A car plant moves part-built electric SUVs, doors off, between the stations of its final assembly hall. It wants a low, driverless vehicle-carrying AGV that holds the car by four points under the sills, drives it from station to station and raises it to suit the work. It must also travel sideways and turn on the spot.

The plant runs and repairs the fleet itself. Its fitters need to change worn parts with a 3 t hoist and ordinary tools, work safely under a raised platform, and clear a dead carrier off the line. About 100 carriers a year are wanted.

People work beside the carrier all day, so ISO 3691-4 applies. The hall is dry, at 5 to 40 °C, with fine dust. Contact plates in the floor at the stations supply charging current.

| Target | Value |
|---|---|
| Payload | 3,000 kg, centre of gravity up to 150 mm ahead of or behind the middle |
| Sill points | 1,490 mm across; 1,760 mm along, 1,640 on a shorter model |
| Height of sill points | lowered 900 mm or less; raised 1,250 mm or more |
| Raising time, loaded | 25 s or less |
| Speed, loaded and lowered | 0.8 m/s or more |
| Length, width | at most 4,800 and 2,200 mm |
| Width at the car's axles, 1,565 mm from the middle | at most 1,500 mm |
| Height under the car's nose and tail | at most 600 mm |
| Dips in the floor | up to 10 mm |
| Empty mass | at most 2,600 kg |
| Life | 300,000 loaded lifts |
| Running between charges | 8 h, six lifts an hour |
| Clearing a dead carrier | 20 min |
| Cost to build | at most €80,000 |

The designer's answer:

**Two load cases**

Lowered, the carrier drives. With about 2,300 kg of its own and a 3,000 kg car it weighs 52 kN, and at 2% rolling resistance it needs about 1.0 kN of push. Raised, it lifts the car, the platform and half the arms, about 34 kN. With the car 150 mm off the middle, one sill point takes 29.4/2 × 1,030/1,760 = 8.6 kN, or 8.7 kN on the shorter model.

**Which wheels carry and which pull**

Sideways travel rules out a plain differential drive. Four steered drive wheels would work at 13 kN each, but they double the motors, reducers and slewing rings, which the cost aim doesn't allow. I use two steered drive wheels, one at each end, and four free castors in pods beside the middle.

The pods are the widest part, so the ends stay narrow where fitters reach the car's wheels. The castors average (52 − 15.6)/4 = 9.1 kN, or about 12.4 kN with the car off centre and the castors trailing away from it, against a rating of 15.7 kN. Torque tubes of 80 × 140 × 4 mm lead their moment from the pods to the bulkheads.

**Keeping the driven wheels on the floor**

Six wheels on a stiff frame would leave a drive wheel hanging over a dip. Each drive unit therefore swings on a hinge 390 mm from the steering axis, under four springs at a mean 605 mm. A spring of 7 mm wire with ten coils has 14.7 N/mm. Pressed from 220 to 152 mm it gives 1.0 kN, so the four put 4 × 605/390 = 6.2 kN on the wheel. The unit's own weight brings this to about 7.8 kN. At 12 kN a wheel, the two would lift the empty carrier off its castors. The wheel moves 14 mm up and down.

**Traction and steering**

A 4.8 N m servo on a 45:1 wheel reducer gives about 190 N m after losses. On a 300 mm tyre two of them push 2 × 190/0.15 = 2.5 kN, against the 1.0 kN needed. Swivelling four loaded castors from rest is harder: I estimate 4.3 kN, against 5.3 kN at peak.

Steering a standing wheel takes roughly 0.7 × 7,800 × 0.0225 = 123 N m. A 2.4 N m servo, a 40:1 gearbox and a 22-tooth pinion on a 110-tooth slewing ring give about 400 N m. The motor hangs under the steering plate, which keeps the deck at 430 mm. The range of ±95° covers sideways travel, at 90°, and turning on the spot, at about 84°. The units sit 140 mm off the centre line, which leaves a bay 200 mm wide beside each for three servo drives.

**600 mm of stroke in 618 mm of room**

Between the lift's floor and the lowered platform there are 618 mm. An upright ball screw needs 600 mm of stroke plus nut and bearings, so it doesn't fit. Hydraulic cylinders would fit under a scissor, but they bring a pump, hoses and oil for the plant to maintain. I use two scissor sets with 1,400 mm arms, each drawn together by a 50 × 10 ball screw.

The lowest position is the hardest: 34 × 1,339/409 = 111 kN, or 56 kN a screw. That asks 56,000 × 0.010/(2π × 0.9) = 99 N m, and the traction servo on a 25:1 gearbox gives about 114. The screws work in tension, so they can't buckle. A chain keeps them in step. One 12 N m brake holds 300 N m at its screw, against about 177 for both.

For work underneath, a 400 mm steel prop is laid behind each lower slider. A notch in the slider runs over its tip, so it comes free only when the lift is raised. It carries about 17 kN.

**A lift that comes out whole**

Building the lift into the chassis would mean boring and aligning it inside a 4 m weldment. Instead it has its own welded frame, machined, assembled and run on a stand. It drops into the well with 6 mm a side and is held on ten ledges by twelve M12 screws. Platform and shrouds follow.

**Plate and sheet for 100 a year**

Chassis, arms and platform are mostly laser-cut S355. The welded frames are machined afterwards where pins, bearings, gearboxes, rails and slewing rings sit. Hoods are folded 3 mm mild steel, because moulds would be paid for by only 100 carriers a year. Pod sides and lids are aluminium, which is lighter to take off. The crossbars are 100 × 60 × 6 tube. At the outer screw, 8.7 kN × 300 mm gives about 103 MPa with the screw holes taken out. A second row of holes moves each bar in by 60 mm for the shorter car.

**Stopping for people**

Six safety scanners watch all round, except for a nook beside each filter fan. With the lift raised the carrier creeps at 0.15 m/s, and hollow contact edges back up the scanners. Switching takes 4 mm, 0.1 s of delay 15 mm, and braking at 1 m/s² 11 mm. That is 30 mm, and the edges lead the hard parts of hoods and pods by at least 32 mm. Delay and braking are assumed, so 2 mm in hand proves little: the distance has to be measured, and the creep speed lowered if it is longer.

Braking also tips the load. With its centre of gravity 1.8 m up, 1 m/s² shifts it 183 mm. Added to the 150 mm offset this is 333 mm, inside the castors' worst 445 mm.

**Power and cables**

The 51.2 V, 280 Ah battery holds 14.3 kWh. Driving half the time, lifting and controls take about 1 kW, so 80% of it lasts some 11 hours. A collector in the belly meets the floor plates, and its shoes are dead away from the charger. Twelve thin leads reach each wheel through the slewing ring, then lie in a free loop that bends as the wheel steers. Nothing electric rides on the platform, so it needs no moving cable.

**Building and mending**

Chassis first, then lift, platform, castors, electrics, drive units, covers and crossbars. A drive unit leaves through the opening under the deck lid once its springs are drawn together and its leads, two hinge pins and four bridge screws are off. The tyre is bolted on and comes off without opening the hub bearings. Traction and lift share one servo, so one spare serves both. On a dead carrier, long screws between the springs lift the braked wheels, and it is to be towed away on its castors.

**Check against the brief**

- Payload: met by calculation for the lift, missed by the castors. If a diagonal pair hung free, the other two would carry about 18 kN, over their rating; how they share is to be tested. Clearing a dead carrier asks still more of them, so castors rated at 3,500 kg, 34.3 kN, must replace them; their room and swivelling force have to be worked out.
- Sill points: met, 1,490 × 1,760 or 1,640 mm.
- Height: met, 827 to 1,427 mm.
- Raising time: met by calculation, 37 screw turns at 25:1 and 3,000 rpm take about 19 s.
- Speed: met by calculation, 0.9 m/s with the motors at 2,580 of their 3,000 rpm. Swivelling the castors has a thin margin and is to be tested.
- Length and width: met, 4,342 and 1,978 mm over the contact edges.
- Width at the axles: met, about 1,320 mm.
- Height under nose and tail: met, 529 mm over upright hoist rings.
- Dips: met under a drive wheel, which has 14 mm of travel. Missed when both castors of one end stand in a 10 mm dip: the carrier pitches, the drive wheel at that end would have to rise about 19 mm, and it meets its stop first. With trailing castors it is (1,440 + 575)/1,020 × 10 = 19.8 mm, and the stronger castors may trail further, so shorter spring guides must allow at least 22; the deck lid's new height has to be worked out.
- Empty mass: budgeted at 2,000 kg, and the pieces add up to nearer 2,300. To be weighed.
- Life: to be tested. A mean screw load of 31 kN against a 98 kN rating gives about 430,000 lifts. The weak spot is the lift floor at the ends of the inner cheeks' welds, at an estimated 190 MPa and 390,000 lifts.
- Running time: to be tested, 11 h estimated.
- Heat and dust: not shown. Filters guard the pods, but the servo drives' bays have none and are open below. The drives' temperature in a 40 °C hall and their sealing have to be worked out.
- Repair: met for the hoist, as even the whole empty carrier weighs about 2.3 t. For work underneath, the props' pivot screws and lugs still have to be calculated at 17 kN.
- Clearing a dead carrier: missed with these castors, and to be tested with stronger ones. With the drive wheels lifted and a car 150 mm off centre aboard, two castors would carry up to 16.8 kN, over their 15.7 kN rating. In a dip, with a diagonal pair free and the castors trailing sideways, one could carry 52 × 750/1,370 = 28.5 kN. The stronger castors cover that with a fifth to spare, as the carrier is still to be weighed; the test must include a dip. Swivelling the castors takes at least 4.3 kN, too much to push by hand, so the plant has to say which truck can tow, and a hitch must be added.
- ISO 3691-4: to be assessed. The crossbars and the car overhang the contact edges, and a slit lies under the bars; scanners alone guard both. Pads of 8 mm would leave a slit that crushes fingers, so they are 25 mm thick. To keep hands out of reach while the lift moves, the fields then reach 1.7 m beyond carrier and car: 0.5 m for someone walking at 1.6 m/s during an estimated 0.3 s of stopping, and 1.2 m for an outstretched arm. The stopping time is to be tested, and the plant has to say whether its stations leave that much clear. A nook beside each filter fan is unseen. It is reached only through a scanner field, after which the carrier waits for a reset. One button would leave the other pod's nook unchecked, so each pod has its own, and both must be pressed.
- Cost: not costed; prices for parts, welding and assembly have to be set against the €80,000 before release. Flat laser-cut parts, two drive units instead of four, shared servos and no moulds serve it.

**Open points**

Still missing from the model that follows, and all holding up its release:

- castors
- wheel travel and deck lid
- towing hitch

design.py (build123d, millimetres) builds the pieces and their assembly, and ends with product, the parts list, where each made piece names the folder of its shop programs. Its other words: bodies: what moves as one, the first standing still; joins: how the copies of a body hold; joints: a tree, each at 0 in the pose drawn; stops: copies that meet at the end of a range; loops: pins that close a linkage; couples: gears, screws, belts and cables; rolls: how it runs on the floor; springs: their two ends; cables: drawn only; order: each copy with the way it comes from, and how far; show: about six seconds of the product at work; along: threaded on before the wire is fixed; carries: the load of its use; yearly: how many are made in a year; spec: the ratings, loads, sizes and flows of such a product; drives: what moves each axis; tools: tool points with their payload. Part 1 of 6:

FILE: design.py
"""Low car-carrying AGV: two sprung steer-drive wheels, four castors and a screw-driven scissor lift.

The nose points to -y. Front and rear, and the two pods, are one design turned by 180 degrees.
"""
import math

from build123d import *


UP, DOWN, RIGHT, LEFT, FORE, AFT = (0, 0, 1), (0, 0, -1), (1, 0, 0), (-1, 0, 0), (0, -1, 0), (0, 1, 0)
BOTH = (-1, 1)
PITCH = {3: 0.5, 4: 0.7, 5: 0.8, 6: 1, 8: 1.25, 10: 1.5, 12: 1.75, 16: 2, 20: 2.5}  # ISO 261
CLEAR = {3: 3.4, 4: 4.5, 5: 5.5, 6: 6.6, 8: 9, 10: 11, 12: 13.5, 16: 17.5, 20: 22}  # ISO 273
SINK = {3: 6.72, 5: 11.2, 10: 22.4}  # countersinks for ISO 10642
LEAD_IN = 1  # chamfer of a bore that a pin, bush or pilot enters
CLINCH = {4: (5.4, 7.9, 2), 6: (8.75, 11, 4)}  # self-clinching nuts: hole, body, height
RIB_PRESS = 0.08  # the soft ribs of plugs and sleeves are drawn squeezed, as one wall


def grid(xs, ys):
    return [(x, y) for x in xs for y in ys]


def ring(diameter, angles, centre=(0, 0)):
    return [(centre[0] + diameter / 2 * math.cos(math.radians(a)), centre[1] + diameter / 2 * math.sin(math.radians(a))) for a in angles]


# ---------------------------------------------------------------- sizes: chassis
DECK = 430
BELLY = 32
PLATE = 10  # chassis plate
HEAVY = 15  # castor plates, spring brackets, lift cheeks, arms
FLOOR_TOP = BELLY + PLATE
WELL_X, WELL_Y = 500, 945  # inside of the lift well
BEAM_X = WELL_X + PLATE
BEAM_TOP = 405
NOSE_Y = 1960  # face of the end plate
BAY_NEAR, BAY_FAR = WELL_Y + PLATE, NOSE_Y - PLATE
FRAME_T, LID_T = 6, 4  # deck frame and lid
FRAME_Z = DECK - LID_T - FRAME_T
BUMPER_Z, BUMPER_T = 60, 6
BUMPER_TOP = BUMPER_Z + BUMPER_T
CROSSING = (962, 215, 1030, 345)  # cable window in the beams: y, z, y, z
DIVIDER_X, TRAY_Z, TRAY_T = -290, 150, 5  # drive bay
DRIVE_X, DRIVE_YS = (DIVIDER_X - PLATE - WELL_X) / 2, (-1210, -1520, -1740)  # lift, traction and steering drive
DRIVE_HOLES = grid((-45, 45), (-90, 90))
DUCT_Y, DUCT_L, DUCT_Z, DUCT_W, DUCT_H = 1490, 820, 228, 44, 44
DUCT_HOLES = (-380, 0, 380)
EYE_X, EYE_Y, EYE_BLOCK = 470, 1370, (60, 50, 80)
EYE_TURNS = (0, 62, 90, 90)  # a hoist ring swivels and tilts; it is drawn as one piece
POST_X, POST_Y, POST, POST_WALL, POST_CAP = 165, 870, 50, 4, 8  # rest posts of the platform
FLOOR_RIB_YS, FLOOR_RIB_H, LANE_X = (-195, 720), 90, 112  # they tie the inner cheeks together; the rear one stands behind the arms' ends
LIFT_PLAY, LEDGE_W, SIDE_LEDGE_L, END_LEDGE_L = 6, 82, 160, 440  # the lift is a unit of its own, screwed onto ledges in the as-welded well
LEDGE_OUT, WELD_ROOM = 12, 14  # a ledge passes under its wall and takes an 8 mm fillet weld on each side; the lift's floor is relieved round the inner one
LEDGE_IN = LEDGE_W / 2 - LEDGE_OUT
SIDE_LEDGES = [Pos(s * (BEAM_X - LEDGE_IN), y) * Rot(0, 0, 90 * s) for s, y in grid(BOTH, (-620, -200, 200, 660))]  # their +y points into the well
END_LEDGES = [Rot(0, 0, turn) * Pos(0, LEDGE_IN - BAY_NEAR) for turn in (0, 180)]
SIDE_LEDGE_HOLES, END_LEDGE_HOLES = [(0, 13)], grid((-110, 110), (24,))
LEDGE_SETS = ((SIDE_LEDGES, SIDE_LEDGE_L, SIDE_LEDGE_HOLES), (END_LEDGES, END_LEDGE_L, END_LEDGE_HOLES))
LIFT_HOLES = [tuple((ledge * Pos(x, y)).position)[:2] for ledges, _, points in LEDGE_SETS for ledge in ledges for x, y in points]
TUNNEL_Y, TUNNEL_L, TUNNEL_W, TUNNEL_H, TUNNEL_T, TUNNEL_FOOT = 895, 80, 112, 26, 2, 24  # covers the cables under the moving shroud
TUNNEL_HOLES = grid((-TUNNEL_W / 2 - TUNNEL_FOOT + 9, TUNNEL_W / 2 + TUNNEL_FOOT - 9), (10,))
TORQUE_TUBE, TORQUE_WALL = (80, 140), 4  # leads a castor's moment from the pod to the bulkhead

# ---------------------------------------------------------------- sizes: pods
SKIN = 3
POD_X, POD_Y = 940, 770
WAIST_X, WAIST_Z = 855, 130  # scanner gap under the pods
SEAM_Z = 320  # between side panel and lid
RIB_YS = (355, 665)
RIB_TOP, RIB_WIRE_D, RIB_NOTCH = DECK - SKIN, 22, (645, 665, 410)  # an M12 plug passes the sleeved hole; the lid's lead lies in the notch
RIB_SIDE_ZS, RIB_TOP_XS = (200, 285), (560, 800)  # screws of side panel and lid
POD_FLOOR_X, POD_FLOOR_Y, POD_FLOOR_CUT = 943, 785, 25
POD_EDGE_X = 778  # the pod's contact edge runs on to the foot's
POD_HALF = [(POD_EDGE_X, POD_FLOOR_Y), (POD_FLOOR_X - POD_FLOOR_CUT, POD_FLOOR_Y), (POD_FLOOR_X, POD_FLOOR_Y - POD_FLOOR_CUT)]
POD_PATH = POD_HALF + [(x, -y) for x, y in reversed(POD_HALF)]
CASTOR_X, CASTOR_Y, CASTOR_H, CASTOR_D, CASTOR_TRAIL, CASTOR_SWEEP = 685, 510, 215, 160, 65, 316
CASTOR_BAY = RIB_YS[1] - RIB_YS[0] - PLATE
ARCH_W, ARCH_TOP, ARCH_LAP, CASTOR_WALL_X = 140, 150, 10, 844  # arch covers and a wall shut each castor off from the pod's clean room
NICHE_X, NICHE_WIRE_Y = 835, 700  # a wall shuts off each corner with its lamp and scanner
TRANSIT, TRANSIT_LAP, TRANSIT_T = (520, 228, 574, 304), 6, 3  # cable window in a pod's end, and its rubber seal
TRANSIT_HOLES = {14: [(531, 289), (563, 276)], 12: [(547, 296)], 9: [(531, 250), (547, 255)], 8: [(547, 275), (563, 249)], 7: [(563, 294)],
                 6: [(531, 266), (563, 260), (566, 234)], 4: [(548, 234), (546, 244)]}  # x and z, by diameter
CASTOR_HOLES = grid((-80, 80), (-60, 60))
POD_JUNCTION_X, JUNCTION_HOLES, CASTOR_PLATE_X = 820, (-68, 68), 850
RUNNER_Y, RUNNER_T, RUNNER_TOP, RUNNER_XS = 250, 20, 136, (530, 820)
FILTER_X, FILTER_Z, FILTER_W, FILTER_H, FILTER_DEEP, FILTER_CUT = 678, 185, 152, 162, 40, 125
FILTER_HOLES = grid((-69, 69), (-72, 72))
FILTER_MAT, FILTER_WALL = (120, 120, 10), 6
CORNER, CORNER_Z, CORNER_H = 100, 305, 121  # lamp housing on a pod's corner
CORNER_CUT, CORNER_LEAN, CORNER_LAMP_Z, CORNER_T, CORNER_TAB = 40, 0.4, 70, 2, 30
CORNER_SCREWS, CORNER_WIRE, CORNER_TAB_H, CORNER_LIP = grid((-20,), (20, 50)), (-48, 25), 62, 12
SIDE_SCANNER = (894, 161)  # x, z of its body
SIDE_SCANNER_HOLES = grid((-25, 25), (-11, 11))
FLANK_SCANNER_Y, SCANNER_SLOT = 1300, (700, 200, 24, 90)  # on the side beam; y, z, width and height of the slot over a corner scanner
POCKET_Y, POCKET_Z, POCKET_W, POCKET_H, POCKET_DEEP, POCKET_FLOOR = 140, 222, 190, 124, 32, 5  # recessed stop button
POCKET_HOLES = grid((-104, 104), (-50, 50))
BUTTON_Y, BUTTON_ZS = -30, (165, 215, 265)
ISOLATOR_Y, ISOLATOR_Z, RESET_Y = 460, 235, 460
FAR_POCKET_Y, FAR_RESET_Y = 510, 380  # on the battery pod
VENT_Y, VENT_Z, VENT_COUNT, VENT_PITCH = -470, 222, 8, 24
VENT_MAT = (200, 130, 10)  # behind the vents
HATCH_Y, HATCH_Z, HATCH_W, HATCH_H, HATCH_T = -55, 371, 420, 92, 2
HATCH_HOLES = grid((-198, 198), (-30, 30))
PANEL_HOLE, LAMP_HOLE = 22.3, 30.5  # IEC 60947-5-1 mounting holes

# ---------------------------------------------------------------- sizes: hoods
HOOD_X, HOOD_Y, HOOD_CUT = 600, 2130, 120
KNEE_Z, SLOPE = 265, 30  # the skirt leans in from here
GAP_TOP, SKIRT_LOW, GAP_END = 140, 74, 1700  # scanner gap under the nose
HOOD_TOP = DECK - LID_T
HOOD_RUN = (HOOD_TOP - KNEE_Z) * math.tan(math.radians(SLOPE))
SLOPE_L = (HOOD_TOP - KNEE_Z) / math.cos(math.radians(SLOPE))
HOOD_INSET = HOOD_RUN + SKIN * math.cos(math.radians(SLOPE))  # edge of the deck frame
MITRE = math.tan(math.radians(22.5))
LAMP_X, LAMP_S, STOP_S = 205, 131, 139  # S: measured up the slope
COWL_W, COWL_S0, COWL_S1, COWL_T = 244, 8, 95, 2
CAMERA_Z, CAMERA_SLIT = 322, (78, 14)
SIDE_COWL_Y, SOUNDER_S, SOUNDER_HOLES = 1060, 60, grid((-27, 27), (0,))
WINDOW_Y, WINDOW_S, WINDOW_W, WINDOW_H = 1680, 98, 420, 126
WINDOW_HOLES = grid((-198, 198), (-51, 51))
ANTENNA = (120, 50, 8)  # behind one window of each side
LIDAR_S = 60
PEEP_Z, PEEP_W, PEEP_H, PEEP_SCREW_ZS = 204, 154, 38, (170, 243)  # the scanner's display shows here
STRIP_Z, STRIP_FROM, STRIP_TO, STRIP_H, STRIP_T, STRIP_WIRE_X, STRIP_WIRE_D = 168, 196, 1750, 16, 6, 215, 14
LID_X, LID_NEAR, LID_FAR, LID_LAP, EYE_ISLAND, EYE_NOTCH = 495, 982, 1925, 20, (425, 50), 80  # a drive unit lifts out through the opening
LID_HOLES = [p for p in grid((10 - LID_X, 0, LID_X - 10), (-LID_NEAR - 10, -(LID_NEAR + LID_FAR) / 2, 10 - LID_FAR)) if p != (0, -(LID_NEAR + LID_FAR) / 2)]
FRAME_SCREW_XS = (-330, 0, 330)
FRAME_HOLES = grid(FRAME_SCREW_XS, (-WELL_Y - PLATE / 2, -NOSE_Y + PLATE / 2))
BUMPER_PATH = [(592, -1650), (592, -2045), (512, -2125), (-512, -2125), (-592, -2045), (-592, -1650)]
FOOT_PATH = [(728, POD_FLOOR_Y + 15), (604, 1630)]
EDGE_DEEP, EDGE_H, EDGE_WALL, EDGE_GRIP = 46, 24, 3, 10  # hollow contact edge; it leads hoods and pods, with all that stands on them, by 32 or more
SENSOR_Z, SENSOR_T, SENSOR_REACH, SENSOR_LEG = 236, 4, 100, 58  # scanner bracket
SENSOR_LEG_HOLES = grid((-40, 40), (44,))
SCANNER_Y, SCANNER_HOLES = -62, grid((-40, 40), (-26, 26))  # from the end plate
CAMERA, LENS_Z, LENS_GAP = (90, 24, 25), 12, 1  # it is fixed to the hood, with its lenses right behind the cowl's slit
CAMERA_XS, CAMERA_BRACKET_W, CAMERA_BRACKET_T, CAMERA_SCREW_S = (-22.5, 22.5), 62, 2, 26
NOSE_JUNCTION, NOSE_SWITCH, LEAD_NOTCH = (-135, 345), (135, 345), (220, 300, 365)  # x, z, under the deck lid; the hood's leads drop into the notches

# ---------------------------------------------------------------- sizes: pedestal and platform
PEDESTAL_X, PEDESTAL_Y, PEDESTAL_TOP, PEDESTAL_LOW, PEDESTAL_T = 495, 930, 670, 365, 2
PEDESTAL_SHIM, WASHER_T = WELL_X - PEDESTAL_X, 1.6  # shims of 3 to 7 are picked to suit the well, and washers to suit the screw
PEDESTAL_SCREW_YS, PEDESTAL_SCREW_Z = (520, 850), 385
GUIDE_L, GUIDE_H, GUIDE_T, GUIDE_X, GUIDE_Y, GUIDE_Z, GUIDE_HOLES = 100, 20, 6, 390, 700, 659, (-30, 30)
PLATFORM_X, PLATFORM_Y, PLATFORM_T = 484, 919, 10
PLATFORM_UNDER = PEDESTAL_TOP - PLATFORM_T
RIB_T, RIB_H, INNER_RIB_X = 12, 72, 180  # under the platform
CURTAIN_T, CURTAIN_LOW = 1.5, 48  # moving shroud
CURTAIN_YS, CURTAIN_X, CURTAIN_Z = (100, 450, 800), 230, 625  # its screws
STAY, STAY_WALL, STAY_LOW, STAY_Y, STAY_X = (30, 15), 2, 62, 445, 110  # tubes that back the moving shroud
STAY_SCREW_Z, SEAM_SCREW_Y, SEAM_STAY_T = 160, 8, 12  # the seam's stay is a flat bar, which clears the scissors' middle pin
SEAM_ACCESS = 32  # the seam's lower screws are driven through the side beam, which is then plugged
SPLICE, SPLICE_Z, SPLICE_HOLES = (60, 200, 3), 560, grid((-16, 16), (-80, 80))  # joins the fixed shroud's halves
HATCHWAY = (300, 1400)  # service opening in the platform
HATCHWAY_HOLES = grid((-161, 161), (-660, -220, 220, 660))
BAR_Y, BAR_L, BAR_W, BAR_H, BAR_WALL, BAR_CORNER, BAR_ACCESS = 880, 1660, 100, 60, 6, 9, 22
BAR_STEPS = (BAR_Y, BAR_Y - 60)  # the crossbars can be moved in for a shorter car
BAR_SCREW_XS, PAD_X, PAD_L, PAD_W, PAD_T = (320, 445), 384, 200, 70, 25  # the pads leave fingers room between crossbar and pedestal
BAR_Z = PEDESTAL_TOP + PAD_T
SUPPORT_X, SUPPORT_L, SUPPORT_FOOT, SUPPORT_W, SUPPORT_H, CUSHION_T = 745, 170, 130, 90, 57, 15
SUPPORT_HOLES, SUPPORT_THREAD = (-35, 35), 28
SUPPORT_TOP = BAR_Z + BAR_H + SUPPORT_H + CUSHION_T

# ---------------------------------------------------------------- sizes: steer-drive units, about the steering axis
UNIT_X, UNIT_Y = 140, 1440
STEER_RANGE, SWING_RANGE = 95, 2.1
WHEEL_D, WHEEL_W, RIM_D, RIM_BORE, RIM_PLAY = 300, 90, 240, 170, 0.2  # the tyre is bolted on by its flange
AXLE_Z = WHEEL_D / 2
SWING_IN, SWING_OUT, SWING_FAR, SWING_NEAR = -330, 260, -345, 200  # inside of the swing frame
SWING_Z, SWING_T = 360, 15  # its top plate
SWING_WALL_H, SWING_TIE_Z = 110, 230  # its two cross walls; the one at the hinge takes the side force
HINGE_Y, HINGE_Z, HINGE_D, LUG_T, HINGE_PLAY = 390, 126, 30, 20, 1.5
HINGE_HOLES = ring(52, (90, 210, 330))
SPRING_YS, SPRING_OUT, SPRING_D, SPRING_WIRE, SPRING_L, SPRING_FREE, SPRING_COILS = (-170, -260), 40, 62, 7, 152, 220, 10
SPRING_XS = (SWING_IN - PLATE - SPRING_OUT, SWING_OUT + PLATE + SPRING_OUT)
SPRING_MID = sum(SPRING_YS) / 2
SEAT_Z, SEAT_T, SPRING_TRAVEL, STUD_DEEP = 120, 12, 25, 24
SPRING_TOP = SEAT_Z + SEAT_T + SPRING_L
BRACKET_W, BRACKET_BLOCK, BRACKET_HOLES = 66, (52, 40, 60), grid((16,), (-110, 110))  # the springs' bridge is screwed onto two blocks
DROOP, JACK_L, JACK_SLOT, DROOP_NUT_H = 23, 250, (32, 15), 12  # the screw between the springs
BLOCK_X = WELL_X - UNIT_X - BRACKET_BLOCK[0] / 2
STEER_Z = 306  # underside of the steering plate
STEER_CLAMPS = grid((-130,), (-70, 70))  # it is screwed down and hung up by these holes
STEER_TOP, RING_SEAT, SWING_SEAT, PILOT_PLAY = STEER_Z + HEAVY, 2, 1, 0.1  # both rings lie in faced recesses
RING_Z = STEER_TOP - RING_SEAT
RING_GAP, RING_BORE, RING_RACE, RING_PILOT, RING_H, TOOTH_W = 6, 170, 232, 316, 36, 28  # slewing ring
OUTER_HOLES, INNER_HOLES = ring(284, range(15, 360, 30)), ring(200, (26, 68, 112, 154, 206, 248, 292, 334))
MODULE, RING_TEETH, PINION_TEETH, BACKLASH, PINION_W = 3, 110, 22, 0.15, 26
MESH = MODULE * (RING_TEETH + PINION_TEETH) / 2
ENCODER_ANGLE, ENCODER_PILOT, ENCODER_SHAFT, ENCODER_FLAT = -16 * 360 / RING_TEETH, 36, 10, 4.5  # clamping flange 58
ENCODER_GEAR_Z, ENCODER_GEAR_W, ENCODER_HUB_D, ENCODER_HUB_L = 9, 15, 24, 8
ENCODER_AT = ring(2 * MESH, [ENCODER_ANGLE])[0]
ENCODER_HOLES = ring(48, (0, 120, 240))
STOP_PIN_R, STOP_PIN_D, STOP_PIN_L, STOP_PIN_ANGLE = 64, 40, 58, 100
DOWEL_D, DOWEL_L, DOWEL_DEEP, DOWEL_HOLES = 6, 20, 13, grid((-14, 14), (0,))  # they locate and clock the stop pin
CRADLE_W, CRADLE_H, CRADLE_T, CRADLE_YS, CRADLE_HOLES = 64, 26, 2, (-14, 22), grid((-11, 11), (0,))  # on the stop pin; the limit switches see its cheeks
THROAT_W, THROAT_H, THROAT_YS, FLARE_R, FLARE_L = 44, 17, (-20, 6), 70, 38  # the cable guide in the cradle
THROAT_WALL, THROAT_FLOOR, FINGER_T, FINGER_GAP, THROAT_HOLES, THROAT_SINK = 6, 5, 4, 10, grid((-17, 17), (16,)), 1  # its screws pass beside the pin
THROAT_Z = STEER_TOP + STOP_PIN_L + CRADLE_T + THROAT_FLOOR
LOOP_TRAY, LOOP_T, LOOP_HOLES = (-200, -330, 275, 240), 1.5, [(-185, -315), (235, -315), (-185, 185), (235, 185)]  # the cables' loop slides on it
SWITCH_H, SWITCH_T, SWITCH_REACH, SWITCH_GAP = 22, 2, 22, 1  # limit switches: they see 4 mm, so the cradle at 97 degrees
SWITCH_HOLES = grid((20,), (-10, 10))
CHEEK_X, CHEEK_T, SPINDLE_D, GUSSET_Y = -80, 25, 135, 108  # wheel bracket
REDUCER_FLANGE, REDUCER_HOLES = 15, ring(170, [a + b for a in (0, 90, 180, 270) for b in (-20, 20)])
HUB_BEARING, HUB_RIB = (120, 165, 29, 23, 0.22), (-9, -2)  # 32924: bore, outside, width, outer ring's width and taper; the hub's rib
HUB_FROM, HUB_FACE, HUB_PRESS, HUB_NUT_T = -52, 40, 0.06, 20
CAP_D, CAP_PILOT, CAP_Z = 232, 40, HUB_FACE + PLATE  # the cap clamps the tyre's flange to the hub
HUB_HOLES, CARRIER_HOLES = ring(204, range(0, 360, 45)), ring(63, range(30, 360, 60))
WHEEL_RATIO, STEER_RATIO, LIFT_RATIO = 45, 40, 25
# Servo frames 130 and 80: square, length, flange, pilot, bolt circle, screw, shaft, shaft length, key
SERVO_130 = dict(side=130, length=150, flange=12, pilot=110, circle=145, screw=8, shaft=22, out=45, key=6)
SERVO_80 = dict(side=80, length=115, flange=8, pilot=70, circle=90, screw=6, shaft=19, out=35, key=6)
BRAKE_D, BRAKE_L, FEEDBACK_D, FEEDBACK_L = 103, 43, 58, 24
# Planetary gearboxes 90 and 115: outside, length, pilot, bolt circle, screw, shaft, its shoulder and tip, key
GEARBOX_90 = dict(d=90, length=100, pilot=60, circle=70, screw=6, shaft=20, shoulder=21, out=46.5, key=6, motor=SERVO_80)
GEARBOX_115 = dict(d=115, length=130, pilot=80, circle=100, screw=10, shaft=25, shoulder=24, out=60, key=8, motor=SERVO_130)
DIAGONALS = (45, 135, 225, 315)
KEYWAY_DEEP = 2.8  # DIN 6885, in the hub, for a key 6 wide

# ---------------------------------------------------------------- sizes: lift, about the middle of one scissor set
STROKE = 600
CHAIN_PITCH, CHAIN_LINKS, SPROCKET_TEETH, ROLLER_D = 15.875, 102, 19, 10.16  # ISO 606 10B-1
SET_X, SHOE_CREST = 329, 28
SPROCKET_R = CHAIN_PITCH / 2 / math.sin(math.pi / SPROCKET_TEETH)
CHAIN_RUN, CHAIN_SLACK = 2 * SET_X / CHAIN_PITCH, (CHAIN_LINKS - SPROCKET_TEETH) * CHAIN_PITCH - 4 * SET_X  # pitches of the upper run; mm
CHAIN_SLOPE = math.sqrt(CHAIN_SLACK / (SET_X - SHOE_CREST))  # of the lower run, which the shoe lifts until it is taut
CHAIN_RISE = (SET_X - SHOE_CREST - SPROCKET_R * CHAIN_SLOPE / 2) * math.tan(CHAIN_SLOPE)
RAIL_L, RAIL_W, RAIL_H, RAIL_STACK, RAIL_SEAT = 520, 28, 26, 45, 14  # profile rail, size 30
RAIL_HOLES, CARRIAGE_HOLES = range(-240, 241, 80), grid((-20, 20), (-30, 30))
BED_T, BED_EDGE, BED_CLAMPS, LOW_RAIL_U, TOP_RAIL_U = 12, 24, (-200, 0, 200), 72, 55
SLIDER_BACK, SLIDER_FRONT, SLIDER_H, TOP_SLIDER_L, TOP_SLIDER_H = 65, 50, 100, 100, 90
BED_TOP = FLOOR_TOP + BED_T
LOW_Z = BED_TOP + RAIL_STACK + SLIDER_H / 2  # lower pins and ball screws
TOP_Z = PLATFORM_UNDER - BED_T - RAIL_STACK - TOP_SLIDER_H / 2  # upper pins
ARM_L, ARM_MID, ARM_END, PIVOT_Y = 1400, 130, 90, 660
SPAN = math.sqrt(ARM_L ** 2 - (TOP_Z - LOW_Z) ** 2)
TRAVEL = SPAN - math.sqrt(ARM_L ** 2 - (TOP_Z - LOW_Z + STROKE) ** 2)
ARM_ANGLE = math.asin((TOP_Z - LOW_Z) / ARM_L)
SLIDER_Y, CROSS_Y, CROSS_Z = PIVOT_Y - SPAN, PIVOT_Y - SPAN / 2, (LOW_Z + TOP_Z) / 2
RAIL_Y = -495
PIN_D, PIN_PLAY, PIN_PRESS, PIN_END, STUB_DEEP = 40, 0.05, 0.05, 8, 40
STUB_VENT = 6  # lets air and oil out of a stub pin's bore, into the nut's, as the pin is pressed in
BUSH_D, BUSH_FLANGE, BUSH_PRESS = 44, 2, 0.08
SIDE_PLAY, SHIM_T = 2, 1.5  # shims of 0.1 to 3 are picked to leave 0.5 beside each arm
CLIP_T, GROOVE_D, GROOVE_W, CLIP_ROOM = 1.75, 37.5, 1.85, 2  # DIN 471 40; a shim under each circlip takes up the scatter of plates, spacers and coat
GAP_U = 75  # between the cheeks
CHEEK_U = GAP_U + HEAVY
INNER_U = CHEEK_U + SIDE_PLAY + BUSH_FLANGE + HEAVY  # outer faces of the arms
OUTER_U = INNER_U + SIDE_PLAY + BUSH_FLANGE + HEAVY
TIE_S, SPACER_D, SPACER_WALL = (-260, 320, 520), 35, 8  # tie rods along an arm, against sway and buckling
ARM_CLAMPS = (-620, -100, 100, 620)  # it is screwed down and hung up by these holes
INNER_ROD_L, OUTER_ROD_L = 920, 956
SCREW_D, SCREW_LEAD, NUT_D, NUT_FLANGE, SAFETY_NUT = 50, 10, 75, 16, (70, 30)
NUT_HOLES = ring(93, (15, 45, 135, 165, 195, 225, 315, 345))  # DIN 69051
THRUST_Y, THRUST_BEARING, THRUST_RIB, THRUST_NUT_T = -242, (40, 90, 25.25, 17, 0.5), 8.5, 22  # the screw's shoulder; 31308, with steep races
THRUST_L, THRUST_PRESS = 2 * THRUST_BEARING[2] + THRUST_RIB, 0.04
SEAL_T, SLEEVE_L, NIPPLE_Z = 10, 12, THRUST_L - 3.5  # a lip seal on each side of the bearings, and a grease nipple
HOUSING_D, HOUSING_FLANGE_D, HOUSING_FLANGE, THRUST_T = 110, 148, (4, 20), 24  # sprocket and coupling pass the housing's bore
HOUSING_Y = THRUST_Y + HOUSING_FLANGE[1]  # the flange's seat
HOUSING_HOLES = ring(130, range(30, 360, 60))
CHEEK_TOP, CHEEK_FROM, CHEEK_WAY, CHEEK_WAY_D = 240, -228, (480, 85), 44
CHEEK_TO = FLOOR_RIB_YS[1] + HEAVY / 2  # a cheek ends flush with the rear rib, which spreads the pivot's load over the floor
CHEEK_CLAMPS = grid((30, 580), (LOW_Z,))  # it is clamped and hung up by these holes
THREAD_L, END_BLOCK_T, END_FOOT, END_BEARING_D = 560, 25, 25, 52
DRIVE_END, DRIVE_END_D, DRIVE_END_L = 94, 30, 67  # from the shoulder
CHAIN_Y, COUPLING_Y, COUPLING_L = -143, -116, 90
MOTOR_SEAT_Y, MOTOR_SEAT_T, FACING = -2, 19, 1  # seat and thrust plate are faced and bored in line
SHOE_L, SHOE_T, SHOE_HOLES, SHOE_SCREW_Z, SHOE_SETTING, SHOE_LUG_H = 90, 20, (-24, 24), 82, 24, 56  # chain tensioner
SHOE_CLAMP = (SHOE_L, 30, 5)
CARRIAGE_L = 93  # its steel body
PROP_U, PROP_Y, PROP_Z, PROP_L, PROP_TURN = 97, -780, 72, 400, 98  # service prop: laid down, it stands behind the lower slider
PROP_PIN, PROP_PIN_SEAT, PROP_LUG_T, PROP_HEEL, PROP_TIP = 16, 9, 25, 40, (35, 68)  # the tip's heights are over the pivot
CATCH_W, CATCH_DEEP, CATCH_R, CATCH_PLAY = 26, 12, 10, 4  # a notch of the slider runs over the prop's tip, and its roof holds the prop down
CATCH_TOP = PROP_Z + PROP_TIP[1] + CATCH_PLAY - LOW_Z
CATCHES = [(s * (INNER_U - CATCH_W), -SLIDER_H / 2 - 3 * CATCH_R, s * (INNER_U + 3 * CATCH_R), CATCH_TOP) for s in BOTH]
LIMIT_U, LIMIT_YS = -126, (SLIDER_Y - CARRIAGE_L / 2 + 1.5, SLIDER_Y + TRAVEL + CARRIAGE_L / 2 + 1.5)  # 5 mm over the posts, and 1.5 mm past the stroke
FLOOR_CAMERA_AT, COLLECTOR_AT, GAUGE_AT, WELL_JUNCTION_AT = (0, 40), (0, -560), (-100, 800), (0, -330)
FLOOR_CAMERA_HOLES, COLLECTOR_HOLES, GAUGE_HOLES = grid((-45, 45), (-45, 45)), grid((-65, 65), (-95, 95)), grid((0,), (-45, 45))

# ---------------------------------------------------------------- sizes: battery and control gear, in a pod
BATTERY_X, BATTERY, TRAY_SKIN, TRAY_WALL = 728, (364, 680, 265), 2, 60
BATTERY_SCREWS, BATTERY_RINGS = grid((-130, 130), (38,)), grid((0,), (-220, 220))  # the pack is hoisted out upward, with its tray
MOUNT_H, CONTROL_T = 20, 5
CONTROL_Z = RUNNER_TOP + MOUNT_H + CONTROL_T
DIN_X, DIN_L, DIN_HOLES = 775, 460, (-215, 0, 215)  # EN 60715 rail 35 x 7.5
RAIL_MODULES = {"Safety controller": (-160, 90, 115), "Converter": (-75, 60, 120), "Network switch": (-12, 56, 95), "Radio": (44, 45, 105), "Terminals": (130, 110, 50),
                "Control fuse": (205, 18, 70)}  # y, width, height
COMPUTER_AT, COMPUTER_HOLES = (625, -200), grid((-45, 45), (-100, 100))
BOARD_AT, BOARD, BOARD_HOLES, STANDOFF = (630, -20), (100, 80, 1.6), grid((-45, 45), (-35, 35)), 10
BOARD_PLUGS, PLUG_H = {"supply": (28, 30), "loads": (-14, 30), "data": (-24, -30)}, 9
CONTACTORS_AT, CONTACTOR_HOLES = ((680, 190), (680, 100)), grid((-38, 38), (0,))
FUSE_AT, FUSE_HOLES = (680, 290), grid((-62, 62), (0,))
BLOCK_AT, BLOCK_HOLES = (580, 140), grid((0,), (-62, 62))
CHARGE_GEAR_XS = (720, 655)  # contactor and fuse of the charge line, on a castor plate
CHARGE_GEAR_HOLES = [(CHARGE_GEAR_XS[0], y) for y, _ in CONTACTOR_HOLES] + [(CHARGE_GEAR_XS[1], y) for y, _ in FUSE_HOLES]


# ---------------------------------------------------------------- features that many pieces share
LOW, HIGH = (Align.CENTER, Align.CENTER, Align.MIN), (Align.CENTER, Align.CENTER, Align.MAX)


def at(x, y, z, way=UP, across=None):
    """A place whose z axis points along way."""
    return Location(Plane((x, y, z), x_dir=across or (AFT if abs(way[0]) == 1 else RIGHT), z_dir=way))


def outward(u, y, z):
    """A pair on both sides of x = 0, looking away from each other."""
    return [at(s * u, y, z, (s, 0, 0)) for s in BOTH]


def over(points, z=0, way=UP):
    return [at(x, y, z, way) for x, y in points]


def moved(points, centre):
    return [(centre[0] + x, centre[1] + y) for x, y in points]


def holes(d, points):
    with Locations(*points):
        Circle(d / 2, mode=Mode.SUBTRACT)


def pane(x0, y0, x1, y1, r=0, mode=Mode.ADD):
    with Locations(((x0 + x1) / 2, (y0 + y1) / 2)):
        if r:
            RectangleRounded(abs(x1 - x0), abs(y1 - y0), r, mode=mode)
        else:
            Rectangle(abs(x1 - x0), abs(y1 - y0), mode=mode)


def window(x0, y0, x1, y1, r=15):
    pane(x0, y0, x1, y1, r, Mode.SUBTRACT)


def disc(d, z0, z1, mode=Mode.ADD, centre=(0, 0)):
    with Locations((*centre, min(z0, z1))):
        Cylinder(d / 2, abs(z1 - z0), align=LOW, mode=mode)


def block(x0, x1, y0, y1, z0, z1, mode=Mode.ADD):
    with Locations(((x0 + x1) / 2, (y0 + y1) / 2, (z0 + z1) / 2)):
        Box(abs(x1 - x0), abs(y1 - y0), abs(z1 - z0), mode=mode)


def drill(d, depth, places):
    """Holes into the faces that the places stand on."""
    with Locations(*places):
        Cylinder(d / 2, depth, align=HIGH, mode=Mode.SUBTRACT)


def tap(d, depth, places):
    """Blind threads, each with its core hole three pitches deeper."""
    drill(d, depth, places)
    drill(round(d - PITCH[d] + 0.01, 1), depth + 3 * PITCH[d], places)


def lead_in(d, places):
    """Chamfers on the mouths of bores."""
    with Locations(*places):
        Cone(d / 2, d / 2 + LEAD_IN, LEAD_IN, align=HIGH, mode=Mode.SUBTRACT)


def recess(outside, inside, z0, z1):
    with BuildSketch(Plane.XY.offset(z0)) as seat:
        Circle(outside / 2)
        Circle(inside / 2, mode=Mode.SUBTRACT)
    extrude(seat.sketch, z1 - z0, mode=Mode.SUBTRACT)


def half_section(*points):
    """The (radius, z) outline of a round piece."""
    return Face(Wire.make_polygon([(r, 0, z) for r, z in points]))


def bent_line(points, t):
    """A sheet's section along these mid-plane corners, with bends of one thickness inside."""
    with BuildLine() as middle:
        FilletPolyline(*points, radius=1.5 * t)
    trace(middle.line, line_width=t)


def gear_outline(teeth):
    """Involute teeth of 20 degrees, one of them on +x."""
    pitch_r, pressure = MODULE * teeth / 2, math.radians(20)
    base, root, tip = pitch_r * math.cos(pressure), pitch_r - 1.25 * MODULE, pitch_r + MODULE
    involute = lambda a: math.tan(a) - a
    half = lambda r: (math.pi * MODULE / 2 - BACKLASH) / (2 * pitch_r) + involute(pressure) - involute(math.acos(min(1, base / r)))
    start, edges = max(base, root), []
    for k in range(teeth):
        spot = lambda r, side, n=k: Vector(r, 0).rotate(Axis.Z, 360 * n / teeth + side * math.degrees(half(r)))
        for side in BOTH:
            edges.append(Edge.make_three_point_arc(spot(start, side), spot((start + tip) / 2, side), spot(tip, side)))
            if root < base:
                edges.append(Edge.make_line(spot(root, side), spot(start, side)))
        edges.append(Edge.make_three_point_arc(spot(tip, -1), spot(tip, 0), spot(tip, 1)))
        edges.append(Edge.make_three_point_arc(spot(root, 1), spot(root, 0, k + 0.5), spot(root, -1, k + 1)))
    return Face(Wire(edges))


def make_plain_plate(length, width, t, d=0, points=(), r=0):
    """A rectangle about the origin, from z = 0 up, with holes of one size."""
    with BuildPart() as plate:
        with BuildSketch():
            pane(-length / 2, -width / 2, length / 2, width / 2, r)
            if d:
                holes(d, points)
        extrude(amount=t)
    return plate.part


def make_ring(outside, bore, t):
    with BuildPart() as piece:
        disc(outside, 0, t)
        disc(bore, 0, t, Mode.SUBTRACT)
    return piece.part


# ---------------------------------------------------------------- the two weldments: chassis and lift frame
def make_well_floor():
    with BuildPart() as floor:
        with BuildSketch():
            RectangleRounded(2 * (WELL_X - LIFT_PLAY), 2 * (WELL_Y - LIFT_PLAY), 12)
            for ledges, length, _ in LEDGE_SETS:  # room for the ledges' inner welds
                with Locations(*[ledge * Pos(0, PLATE - LEDGE_IN) for ledge in ledges]):
                    RectangleRounded(length + 2 * WELD_ROOM, 2 * WELD_ROOM, 6, mode=Mode.SUBTRACT)
            window(-75, 130, 75, 640, 30)
            for s in BOTH:
                window(s * SET_X - 55, 40, s * SET_X + 55, 630, 30)
                window(s * 150, -60, s * 215, 420, 20)
                window(s * 255, 775, s * 465, 910, 30)
                window(s * 255, -915, s * 465, -860, 20)
            window(*moved([(-52, -82)], COLLECTOR_AT)[0], *moved([(52, 82)], COLLECTOR_AT)[0], 6)
            holes(60, [FLOOR_CAMERA_AT])
            holes(5, moved(FLOOR_CAMERA_HOLES, FLOOR_CAMERA_AT) + moved(GAUGE_HOLES, GAUGE_AT) + moved(grid((0,), JUNCTION_HOLES), WELL_JUNCTION_AT))
            holes(5, [(x, s * (y - TUNNEL_Y)) for s in BOTH for x, y in TUNNEL_HOLES])
            holes(8, moved(COLLECTOR_HOLES, COLLECTOR_AT))
            holes(4, [(SET_X + LIMIT_U - x, y0 + y) for y0 in LIMIT_YS for x, y in SWITCH_HOLES])
            holes(CLEAR[12], LIFT_HOLES)
        extrude(amount=PLATE)
    return floor.part


def make_side_ledge():
    return make_plain_plate(SIDE_LEDGE_L, LEDGE_W, PLATE, 12, SIDE_LEDGE_HOLES, 3)


def make_end_ledge():
    return make_plain_plate(END_LEDGE_L, LEDGE_W, PLATE, 12, END_LEDGE_HOLES, 3)


def make_cable_tunnel():
    t, x, foot = TUNNEL_T, TUNNEL_W / 2, TUNNEL_W / 2 + TUNNEL_FOOT
    with BuildPart() as tunnel:
        with BuildSketch(Plane.XZ):
            bent_line([(-foot, t / 2), (-x, t / 2), (-x, TUNNEL_H - t / 2), (x, TUNNEL_H - t / 2), (x, t / 2), (foot, t / 2)], t)
        extrude(amount=TUNNEL_L / 2, both=True)
        drill(CLEAR[5], t, [at(x, y, t) for x, y in TUNNEL_HOLES])
    return tunnel.part


def make_side_beam():
    with BuildPart() as beam:
        with BuildSketch(Plane.YZ):
            pane(-BAY_FAR, BELLY, BAY_FAR, BEAM_TOP)
            pane(-POD_Y, BEAM_TOP, POD_Y, RIB_TOP)  # carries the pod's lid; the beam is the closed back wall of the pod
            for s in BOTH:
                window(s * CROSSING[0], CROSSING[1], s * CROSSING[2], CROSSING[3], 10)
                window(s * 1140, 215, s * 1320, 350, 30)
                window(s * 1810, 275, s * 1910, 370, 20)
                window(s * 1560, 90, s * 1660, 160, 30)
                window(s * 1590, 290, s * 1720, 370, 30)
                window(s * 790, 240, s * 890, 345, 30)
                window(s * 1015, 90, s * 1240, 160, 30)  # the hinge lugs are bored through it
                window(s * 1360, 90, s * 1500, 160, 30)
                window(s * 1420, 290, s * 1500, 370, 20)
                window(s * 400, 100, s * 620, 185, 30)  # into the castor's housing
                holes(CLEAR[6], [(s * y, PEDESTAL_SCREW_Z) for y in PEDESTAL_SCREW_YS])
                holes(5, [(s * DUCT_Y + y, DUCT_Z + DUCT_H / 2) for y in DUCT_HOLES])
            holes(CLEAR[5], moved(SIDE_SCANNER_HOLES, (-FLANK_SCANNER_Y, SIDE_SCANNER[1])))
            holes(SEAM_ACCESS, [(0, STAY_SCREW_Z)])
        extrude(amount=PLATE)
    return beam.part


def make_bulkhead():
    with BuildPart() as wall:
        with BuildSketch(Plane.XZ):
            pane(-WELL_X, BELLY, WELL_X, FRAME_Z)
            window(-70, FLOOR_TOP, 70, 100, 8)  # cables of the lift
            window(-165, 140, 165, 360, 30)
            for s in BOTH:
                window(s * 315, 240, s * 455, 360, 30)
        extrude(amount=PLATE)
        tap(5, 14, [at(x, -PLATE / 2, FRAME_Z) for x in FRAME_SCREW_XS])
    return wall.part


def make_end_plate():
    with BuildPart() as wall:
        with BuildSketch(Plane.XZ):
            Polygon((-BEAM_X, BELLY), (BEAM_X, BELLY), (BEAM_X, BEAM_TOP), (WELL_X - 5, FRAME_Z), (5 - WELL_X, FRAME_Z), (-BEAM_X, BEAM_TOP))
            for s in BOTH:
                window(s * 85, 165, s * 260, 290, 30)
                window(s * 320, 165, s * 470, 290, 30)
                window(s * LEAD_NOTCH[0], LEAD_NOTCH[2], s * LEAD_NOTCH[1], DECK + 20)
            holes(6, moved(SENSOR_LEG_HOLES, (0, SENSOR_Z)))
            holes(5, [p for centre in (NOSE_JUNCTION, NOSE_SWITCH) for p in moved(grid(JUNCTION_HOLES, (0,)), centre)])
        extrude(amount=PLATE)
        tap(5, 14, [at(x, -PLATE / 2, FRAME_Z) for x in FRAME_SCREW_XS])
    return wall.part


def make_floor_rib():
    with BuildPart() as rib:
        with BuildSketch(Plane.XZ):
            pane(CHEEK_U - SET_X, 0, SET_X - CHEEK_U, FLOOR_RIB_H)
            for s in BOTH:  # cable ways
                Polygon((s * LANE_X - 36, 0), (s * LANE_X + 36, 0), (s * LANE_X + 30, 30), (s * LANE_X - 30, 30), mode=Mode.SUBTRACT)
        extrude(amount=HEAVY / 2, both=True)
    return rib.part


def make_divider():
    with BuildPart() as wall:
        with BuildSketch(Plane.YZ):
            Polygon((-BAY_FAR, 70), (-BAY_NEAR, 70), (-BAY_NEAR, 200), (-1090, 200), (-1210, 315), (-BAY_FAR, 315))
            window(-1495, 185, -1270, 275, 30)
            window(-1915, 185, -1815, 280, 30)
            window(-1720, 185, -1590, 275, 30)
            holes(50, [(HINGE_Y - UNIT_Y, HINGE_Z)])  # the hinge lugs are bored through it
        extrude(amount=-PLATE)
    return wall.part


def make_drive_tray():
    return make_plain_plate(DIVIDER_X - PLATE + WELL_X, 770, TRAY_T, 5, [(x, y0 - sum(DRIVE_YS[::2]) / 2 + y) for y0 in DRIVE_YS for x, y in DRIVE_HOLES])


def make_hinge_lug():
    reach = UNIT_Y - HINGE_Y - BAY_NEAR
    with BuildPart() as lug:
        with BuildSketch(Plane.YZ):
            with BuildLine():
                Polyline((0, -42), (reach, -56), (reach, 84), (0, 42))
                ThreePointArc((0, 42), (-42, 0), (0, -42))
            make_face()
            holes(HINGE_D + 4, [(0, 0)])
        extrude(amount=LUG_T / 2, both=True)
        lead_in(HINGE_D + 4, outward(LUG_T / 2, 0, 0))
    return lug.part


def make_bracket_block():
    with BuildPart() as bar:
        Box(*BRACKET_BLOCK, align=HIGH)
        tap(12, STUD_DEEP, [at(SPRING_XS[1] + BRACKET_HOLES[0][0] - BLOCK_X, 0, 0)])
    return bar.part


def make_eye_block():
    with BuildPart() as bar:
        Box(*EYE_BLOCK, align=HIGH)
        tap(20, 36, [at(0, 0, 0)])
    return bar.part


def make_rest_post():
    with BuildPart() as post:
        with BuildSketch():
            RectangleRounded(POST, POST, 2 * POST_WALL)
            RectangleRounded(POST - 2 * POST_WALL, POST - 2 * POST_WALL, POST_WALL, mode=Mode.SUBTRACT)
        extrude(amount=PLATFORM_UNDER - RIB_H - POST_CAP - FLOOR_TOP)
    return post.part


def make_post_cap():
    return make_plain_plate(POST + 14, POST + 14, POST_CAP, 10, [(-14, 0)], 5)  # the hole vents the post


def make_pod_floor():
    with BuildPart() as floor:
        with BuildSketch():
            Polygon((BEAM_X, -POD_FLOOR_Y), *reversed(POD_PATH), (BEAM_X, POD_FLOOR_Y))
            holes(CASTOR_SWEEP, grid((CASTOR_X,), (-CASTOR_Y, CASTOR_Y)))
        extrude(amount=BUMPER_T)
    return floor.part


def make_pod_rib():
    edge = POD_X - SKIN
    with BuildPart() as rib:
        with BuildSketch(Plane.XZ):
            Polygon((BEAM_X, BUMPER_TOP), (WAIST_X - 4, BUMPER_TOP), (WAIST_X - 4, WAIST_Z + 4), (edge - 5, WAIST_Z + 4), (edge, WAIST_Z + 9), (edge, RIB_TOP - 5), (edge - 5, RIB_TOP), (BEAM_X, RIB_TOP))
            window(BEAM_X + 12, 242, 640, 385, 10)  # cables
            window(670, 250, NICHE_X - 10, 385, 20)  # air
            window(CASTOR_X - ARCH_W / 2, 0, CASTOR_X + ARCH_W / 2, ARCH_TOP, 30)  # the castor swings into this arch
            window(RIB_NOTCH[0], RIB_NOTCH[2], RIB_NOTCH[1], DECK + 20, 8)
            holes(CLEAR[5], moved(SIDE_SCANNER_HOLES, SIDE_SCANNER))
            holes(CLEAR[4], moved(CORNER_SCREWS, (POD_X, CORNER_Z)))
            holes(RIB_WIRE_D, moved([CORNER_WIRE], (POD_X, CORNER_Z)))
        extrude(amount=PLATE / 2, both=True)
        tap(5, 12, [at(edge, 0, z, RIGHT) for z in RIB_SIDE_ZS] + [at(x, 0, RIB_TOP) for x in RIB_TOP_XS])
    return rib.part


def make_arch_cover():
    return make_plain_plate(ARCH_W + 2 * ARCH_LAP, ARCH_TOP + ARCH_LAP - BUMPER_TOP, SKIN)


def make_castor_wall():
    return make_plain_plate(CASTOR_BAY, CASTOR_H - BUMPER_TOP, SKIN)


def make_niche_wall(wire_d):
    """Between a pod's outer rib and its end."""
    near, far = RIB_YS[1] + PLATE / 2, POD_Y - SKIN
    with BuildPart() as wall:
        with BuildSketch(Plane.YZ):
            pane(near, BUMPER_TOP, far, RIB_TOP)
            if wire_d:
                holes(wire_d, [(NICHE_WIRE_Y, SIDE_SCANNER[1])])
        extrude(amount=SKIN / 2, both=True)
    return wall.part


def make_lamp_wall():
    return make_niche_wall(0)


def make_scanner_wall():
    return make_niche_wall(RIB_WIRE_D)


def make_cable_seal():
    # It is slit from its edge to each hole, and holes without a cable keep their slugs; neither is drawn
    x0, z0, x1, z1 = TRANSIT
    with BuildPart() as seal:
        with BuildSketch(Plane.XZ):
            pane(x0 - TRANSIT_LAP, z0 - 2 * TRANSIT_LAP, x1 + 2 * TRANSIT_LAP, z1 + 2 * TRANSIT_LAP, 4)
            for d, points in TRANSIT_HOLES.items():
                holes(d, points)
        extrude(amount=TRANSIT_T / 2, both=True)
    return seal.part


def make_castor_plate():
    with BuildPart() as plate:
        with BuildSketch():
            pane(BEAM_X - CASTOR_X, -CASTOR_BAY / 2, CASTOR_PLATE_X - CASTOR_X, CASTOR_BAY / 2)
            holes(12, CASTOR_HOLES)
            holes(5, grid((POD_JUNCTION_X - CASTOR_X,), JUNCTION_HOLES))
            holes(5, [(x - CASTOR_X, y) for x, y in CHARGE_GEAR_HOLES])
        extrude(amount=HEAVY)
    return plate.part

def make_pod_end():
    with BuildPart() as wall:
        with BuildSketch(Plane.XZ):
            Polygon((BEAM_X, BUMPER_TOP), (WAIST_X, BUMPER_TOP), (WAIST_X, WAIST_Z), (POD_X, WAIST_Z), (POD_X, CORNER_Z - 1), (POD_X - CORNER - 1, CORNER_Z - 1), (POD_X - CORNER - 1, RIB_TOP), (BEAM_X, RIB_TOP))
            window(*TRANSIT, 5)  # cables, hidden by the hood
            window(BEAM_X, BUMPER_TOP, BEAM_X + TORQUE_TUBE[0] + 0.5, BUMPER_TOP + TORQUE_TUBE[1] + 0.5, 0)
            window(FILTER_X - FILTER_CUT / 2, FILTER_Z - FILTER_CUT / 2, FILTER_X + FILTER_CUT / 2, FILTER_Z + FILTER_CUT / 2, 3)
            holes(3, moved(FILTER_HOLES, (FILTER_X, FILTER_Z)))
        extrude(amount=SKIN / 2, both=True)
    return wall.part


def make_torque_tube():
    with BuildPart() as tube:
        with BuildSketch():
            RectangleRounded(*TORQUE_TUBE, 2 * TORQUE_WALL)
            RectangleRounded(*[side - 2 * TORQUE_WALL for side in TORQUE_TUBE], TORQUE_WALL, mode=Mode.SUBTRACT)
        extrude(amount=WELL_Y - RIB_YS[1] - PLATE / 2)
    return tube.part


def make_tube_cap():
    return make_plain_plate(*TORQUE_TUBE, PLATE, 40, [(0, 0)], 3)


def make_runner():
    with BuildPart() as runner:
        block(BEAM_X, WAIST_X - 10, -RUNNER_T / 2, RUNNER_T / 2, BUMPER_TOP, RUNNER_TOP)
        tap(8, 20, [at(x, 0, RUNNER_TOP) for x in RUNNER_XS])
    return runner.part


def make_bumper_plate():
    back = BUMPER_PATH[0][1]
    with BuildPart() as plate:
        with BuildSketch():
            Polygon(*BUMPER_PATH, (-BEAM_X, back), (-BEAM_X, -NOSE_Y), (BEAM_X, -NOSE_Y), (BEAM_X, back))
        extrude(amount=BUMPER_T)
    return plate.part


def make_foot_plate():
    with BuildPart() as plate:
        with BuildSketch():
            Polygon((BEAM_X, FOOT_PATH[0][1]), *FOOT_PATH, (BEAM_X, FOOT_PATH[1][1]))
        extrude(amount=BUMPER_T / 2, both=True)
    return plate.part


def make_lift_cheek():
    with BuildPart() as cheek:
        with BuildSketch(Plane.YZ):
            Polygon((CHEEK_FROM, FLOOR_TOP), (CHEEK_TO, FLOOR_TOP), (CHEEK_TO, FLOOR_TOP + FLOOR_RIB_H), (PIVOT_Y + 50, LOW_Z + 50), (40, LOW_Z + 50), (10, CHEEK_TOP), (CHEEK_FROM, CHEEK_TOP))
            window(CHAIN_Y - 16, LOW_Z - 62, CHAIN_Y + 40, LOW_Z + 62, 12)  # the chain passes
            holes(PIN_D, [(PIVOT_Y, LOW_Z)])
            holes(CLEAR[10], CHEEK_CLAMPS)
            holes(CHEEK_WAY_D, [CHEEK_WAY])  # motor cables
            window(70, 85, 390, 160, 30)
        extrude(amount=HEAVY / 2, both=True)
        lead_in(PIN_D, outward(HEAVY / 2, PIVOT_Y, LOW_Z))
    return cheek.part


def make_thrust_plate():
    with BuildPart() as plate:
        with BuildSketch():
            pane(-GAP_U, FLOOR_TOP - LOW_Z, GAP_U, CHEEK_TOP - 10 - LOW_Z)
            holes(HOUSING_D, [(0, 0)])
            holes(10, HOUSING_HOLES)
        extrude(amount=THRUST_T)
        lead_in(HOUSING_D, [at(0, 0, THRUST_T)])
    return plate.part


def make_shoe_lug():
    return make_plain_plate(SHOE_L, SHOE_LUG_H, PLATE, 10, grid(SHOE_HOLES, (SHOE_SCREW_Z - FLOOR_TOP - SHOE_LUG_H / 2,)))


def make_prop_lug():
    with BuildPart() as lug:
        with BuildSketch():
            with BuildLine():
                Polyline((-24, 0), (-35, FLOOR_TOP - PROP_Z), (35, FLOOR_TOP - PROP_Z), (24, 0))
                ThreePointArc((24, 0), (0, 24), (-24, 0))
            make_face()
            holes(12, [(0, 0)])
        extrude(amount=-PROP_LUG_T)
        drill(PROP_PIN, PROP_PIN_SEAT, [at(0, 0, 0)])  # the screw's shoulder takes the thrust, not its thread
    return lug.part


def make_bed(rail_u, start):
    """Two rails lie on faced seats, against the land between them."""
    land = rail_u - RAIL_W / 2
    with BuildPart() as bed:
        with BuildSketch():
            pane(-rail_u - BED_EDGE, start, rail_u + BED_EDGE, RAIL_L / 2 + 5)
            holes(8, grid((-rail_u, rail_u), RAIL_HOLES))
            holes(CLEAR[10], grid((17 - land, land - 17), BED_CLAMPS))
        extrude(amount=HEAVY)
        for s in BOTH:
            block(s * land, s * (rail_u + BED_EDGE), start, RAIL_L, BED_T, HEAVY, Mode.SUBTRACT)
    return bed.part


def make_lower_bed():
    end = THRUST_Y - THREAD_L - END_BLOCK_T / 2 - RAIL_Y
    with BuildPart() as bed:
        add(make_bed(LOW_RAIL_U, end - 25))
        with BuildSketch():
            RectangleRounded(50, 460, 20)
            with Locations(*grid((-LOW_RAIL_U, LOW_RAIL_U), (end,))):
                Circle(5)
        extrude(amount=HEAVY, mode=Mode.SUBTRACT)
    return bed.part


# ---------------------------------------------------------------- suspension
STEER_SWITCHES = [Rot(0, 0, s * STOP_PIN_ANGLE) * Pos(-s * (CRADLE_W / 2 + SWITCH_GAP + SWITCH_REACH), STOP_PIN_R) * Rot(0, 0, 90 + 90 * s) for s in (1, -1)]


def make_swing_top():
    with BuildPart() as plate:
        with BuildSketch():
            pane(SWING_IN - PLATE - 5, SWING_FAR - 5, SWING_OUT + PLATE + 5, SWING_NEAR + 5, 8)
            with BuildSketch(mode=Mode.SUBTRACT):  # the stop pin's way; its two straight edges are the hard stops
                Circle(STOP_PIN_R + STOP_PIN_D / 2 + 4)
                tongue = STOP_PIN_D / 2 / math.sin(math.radians(STOP_PIN_ANGLE))
                Polygon((0, -tongue), *ring(240, (90 + STOP_PIN_ANGLE, 270, 90 - STOP_PIN_ANGLE), (0, -tongue)), mode=Mode.SUBTRACT)
                Circle(45)
            window(SWING_IN + 25, SWING_FAR + 45, -205, SWING_NEAR - 40, 30)
            window(-160, SWING_FAR + 45, SWING_OUT - 45, -215, 30)
            holes(4, [bracket * Pos(x, y) for bracket in STEER_SWITCHES for x, y in SWITCH_HOLES] + [Pos(x, y) for x, y in LOOP_HOLES])
        extrude(amount=SWING_T)
        recess(RING_PILOT + PILOT_PLAY, RING_RACE - 2, 0, SWING_SEAT)
        with Locations(*[(x, y, SWING_T) for x, y in OUTER_HOLES]):
            CounterSinkHole(CLEAR[10] / 2, SINK[10] / 2, counter_sink_angle=90)
    return plate.part


def make_loop_tray():
    with BuildPart() as tray:
        with BuildSketch():
            pane(*LOOP_TRAY, 10)
            window(-92, -115, 92, 0)  # limit switches
            Circle(STOP_PIN_R + STOP_PIN_D / 2 + 6, mode=Mode.SUBTRACT)
            holes(CLEAR[4], LOOP_HOLES)
        extrude(amount=LOOP_T)
    return tray.part


def make_swing_side():
    with BuildPart() as side:
        with BuildSketch(Plane.YZ):
            with BuildLine():
                Polyline((HINGE_Y, HINGE_Z + 42), (15 - SWING_FAR, 190), (10 - SWING_FAR, SWING_TIE_Z + SWING_WALL_H / 2 + 10), (SWING_NEAR, SWING_Z), (SWING_FAR, SWING_Z), (SWING_FAR, 100), (HINGE_Y, HINGE_Z - 42))
                ThreePointArc((HINGE_Y, HINGE_Z - 42), (HINGE_Y + 42, HINGE_Z), (HINGE_Y, HINGE_Z + 42))
            make_face()
            window(-90, 160, 130, 305, 30)
            holes(HINGE_D, [(HINGE_Y, HINGE_Z)])
            holes(8, moved(HINGE_HOLES, (HINGE_Y, HINGE_Z)))
        extrude(amount=PLATE / 2, both=True)
        lead_in(HINGE_D, outward(PLATE / 2, HINGE_Y, HINGE_Z))
    return side.part


def make_swing_wall():
    return make_plain_plate(SWING_OUT - SWING_IN, SWING_WALL_H, PLATE)


def make_spring_seat():
    with BuildPart() as seat:
        with BuildSketch():
            pane(-SPRING_OUT, -85, BRACKET_W / 2, 85)
            holes(26, [(0, y - SPRING_MID) for y in SPRING_YS])
            holes(12, [(0, 0)])
        extrude(amount=SEAT_T)
    return seat.part
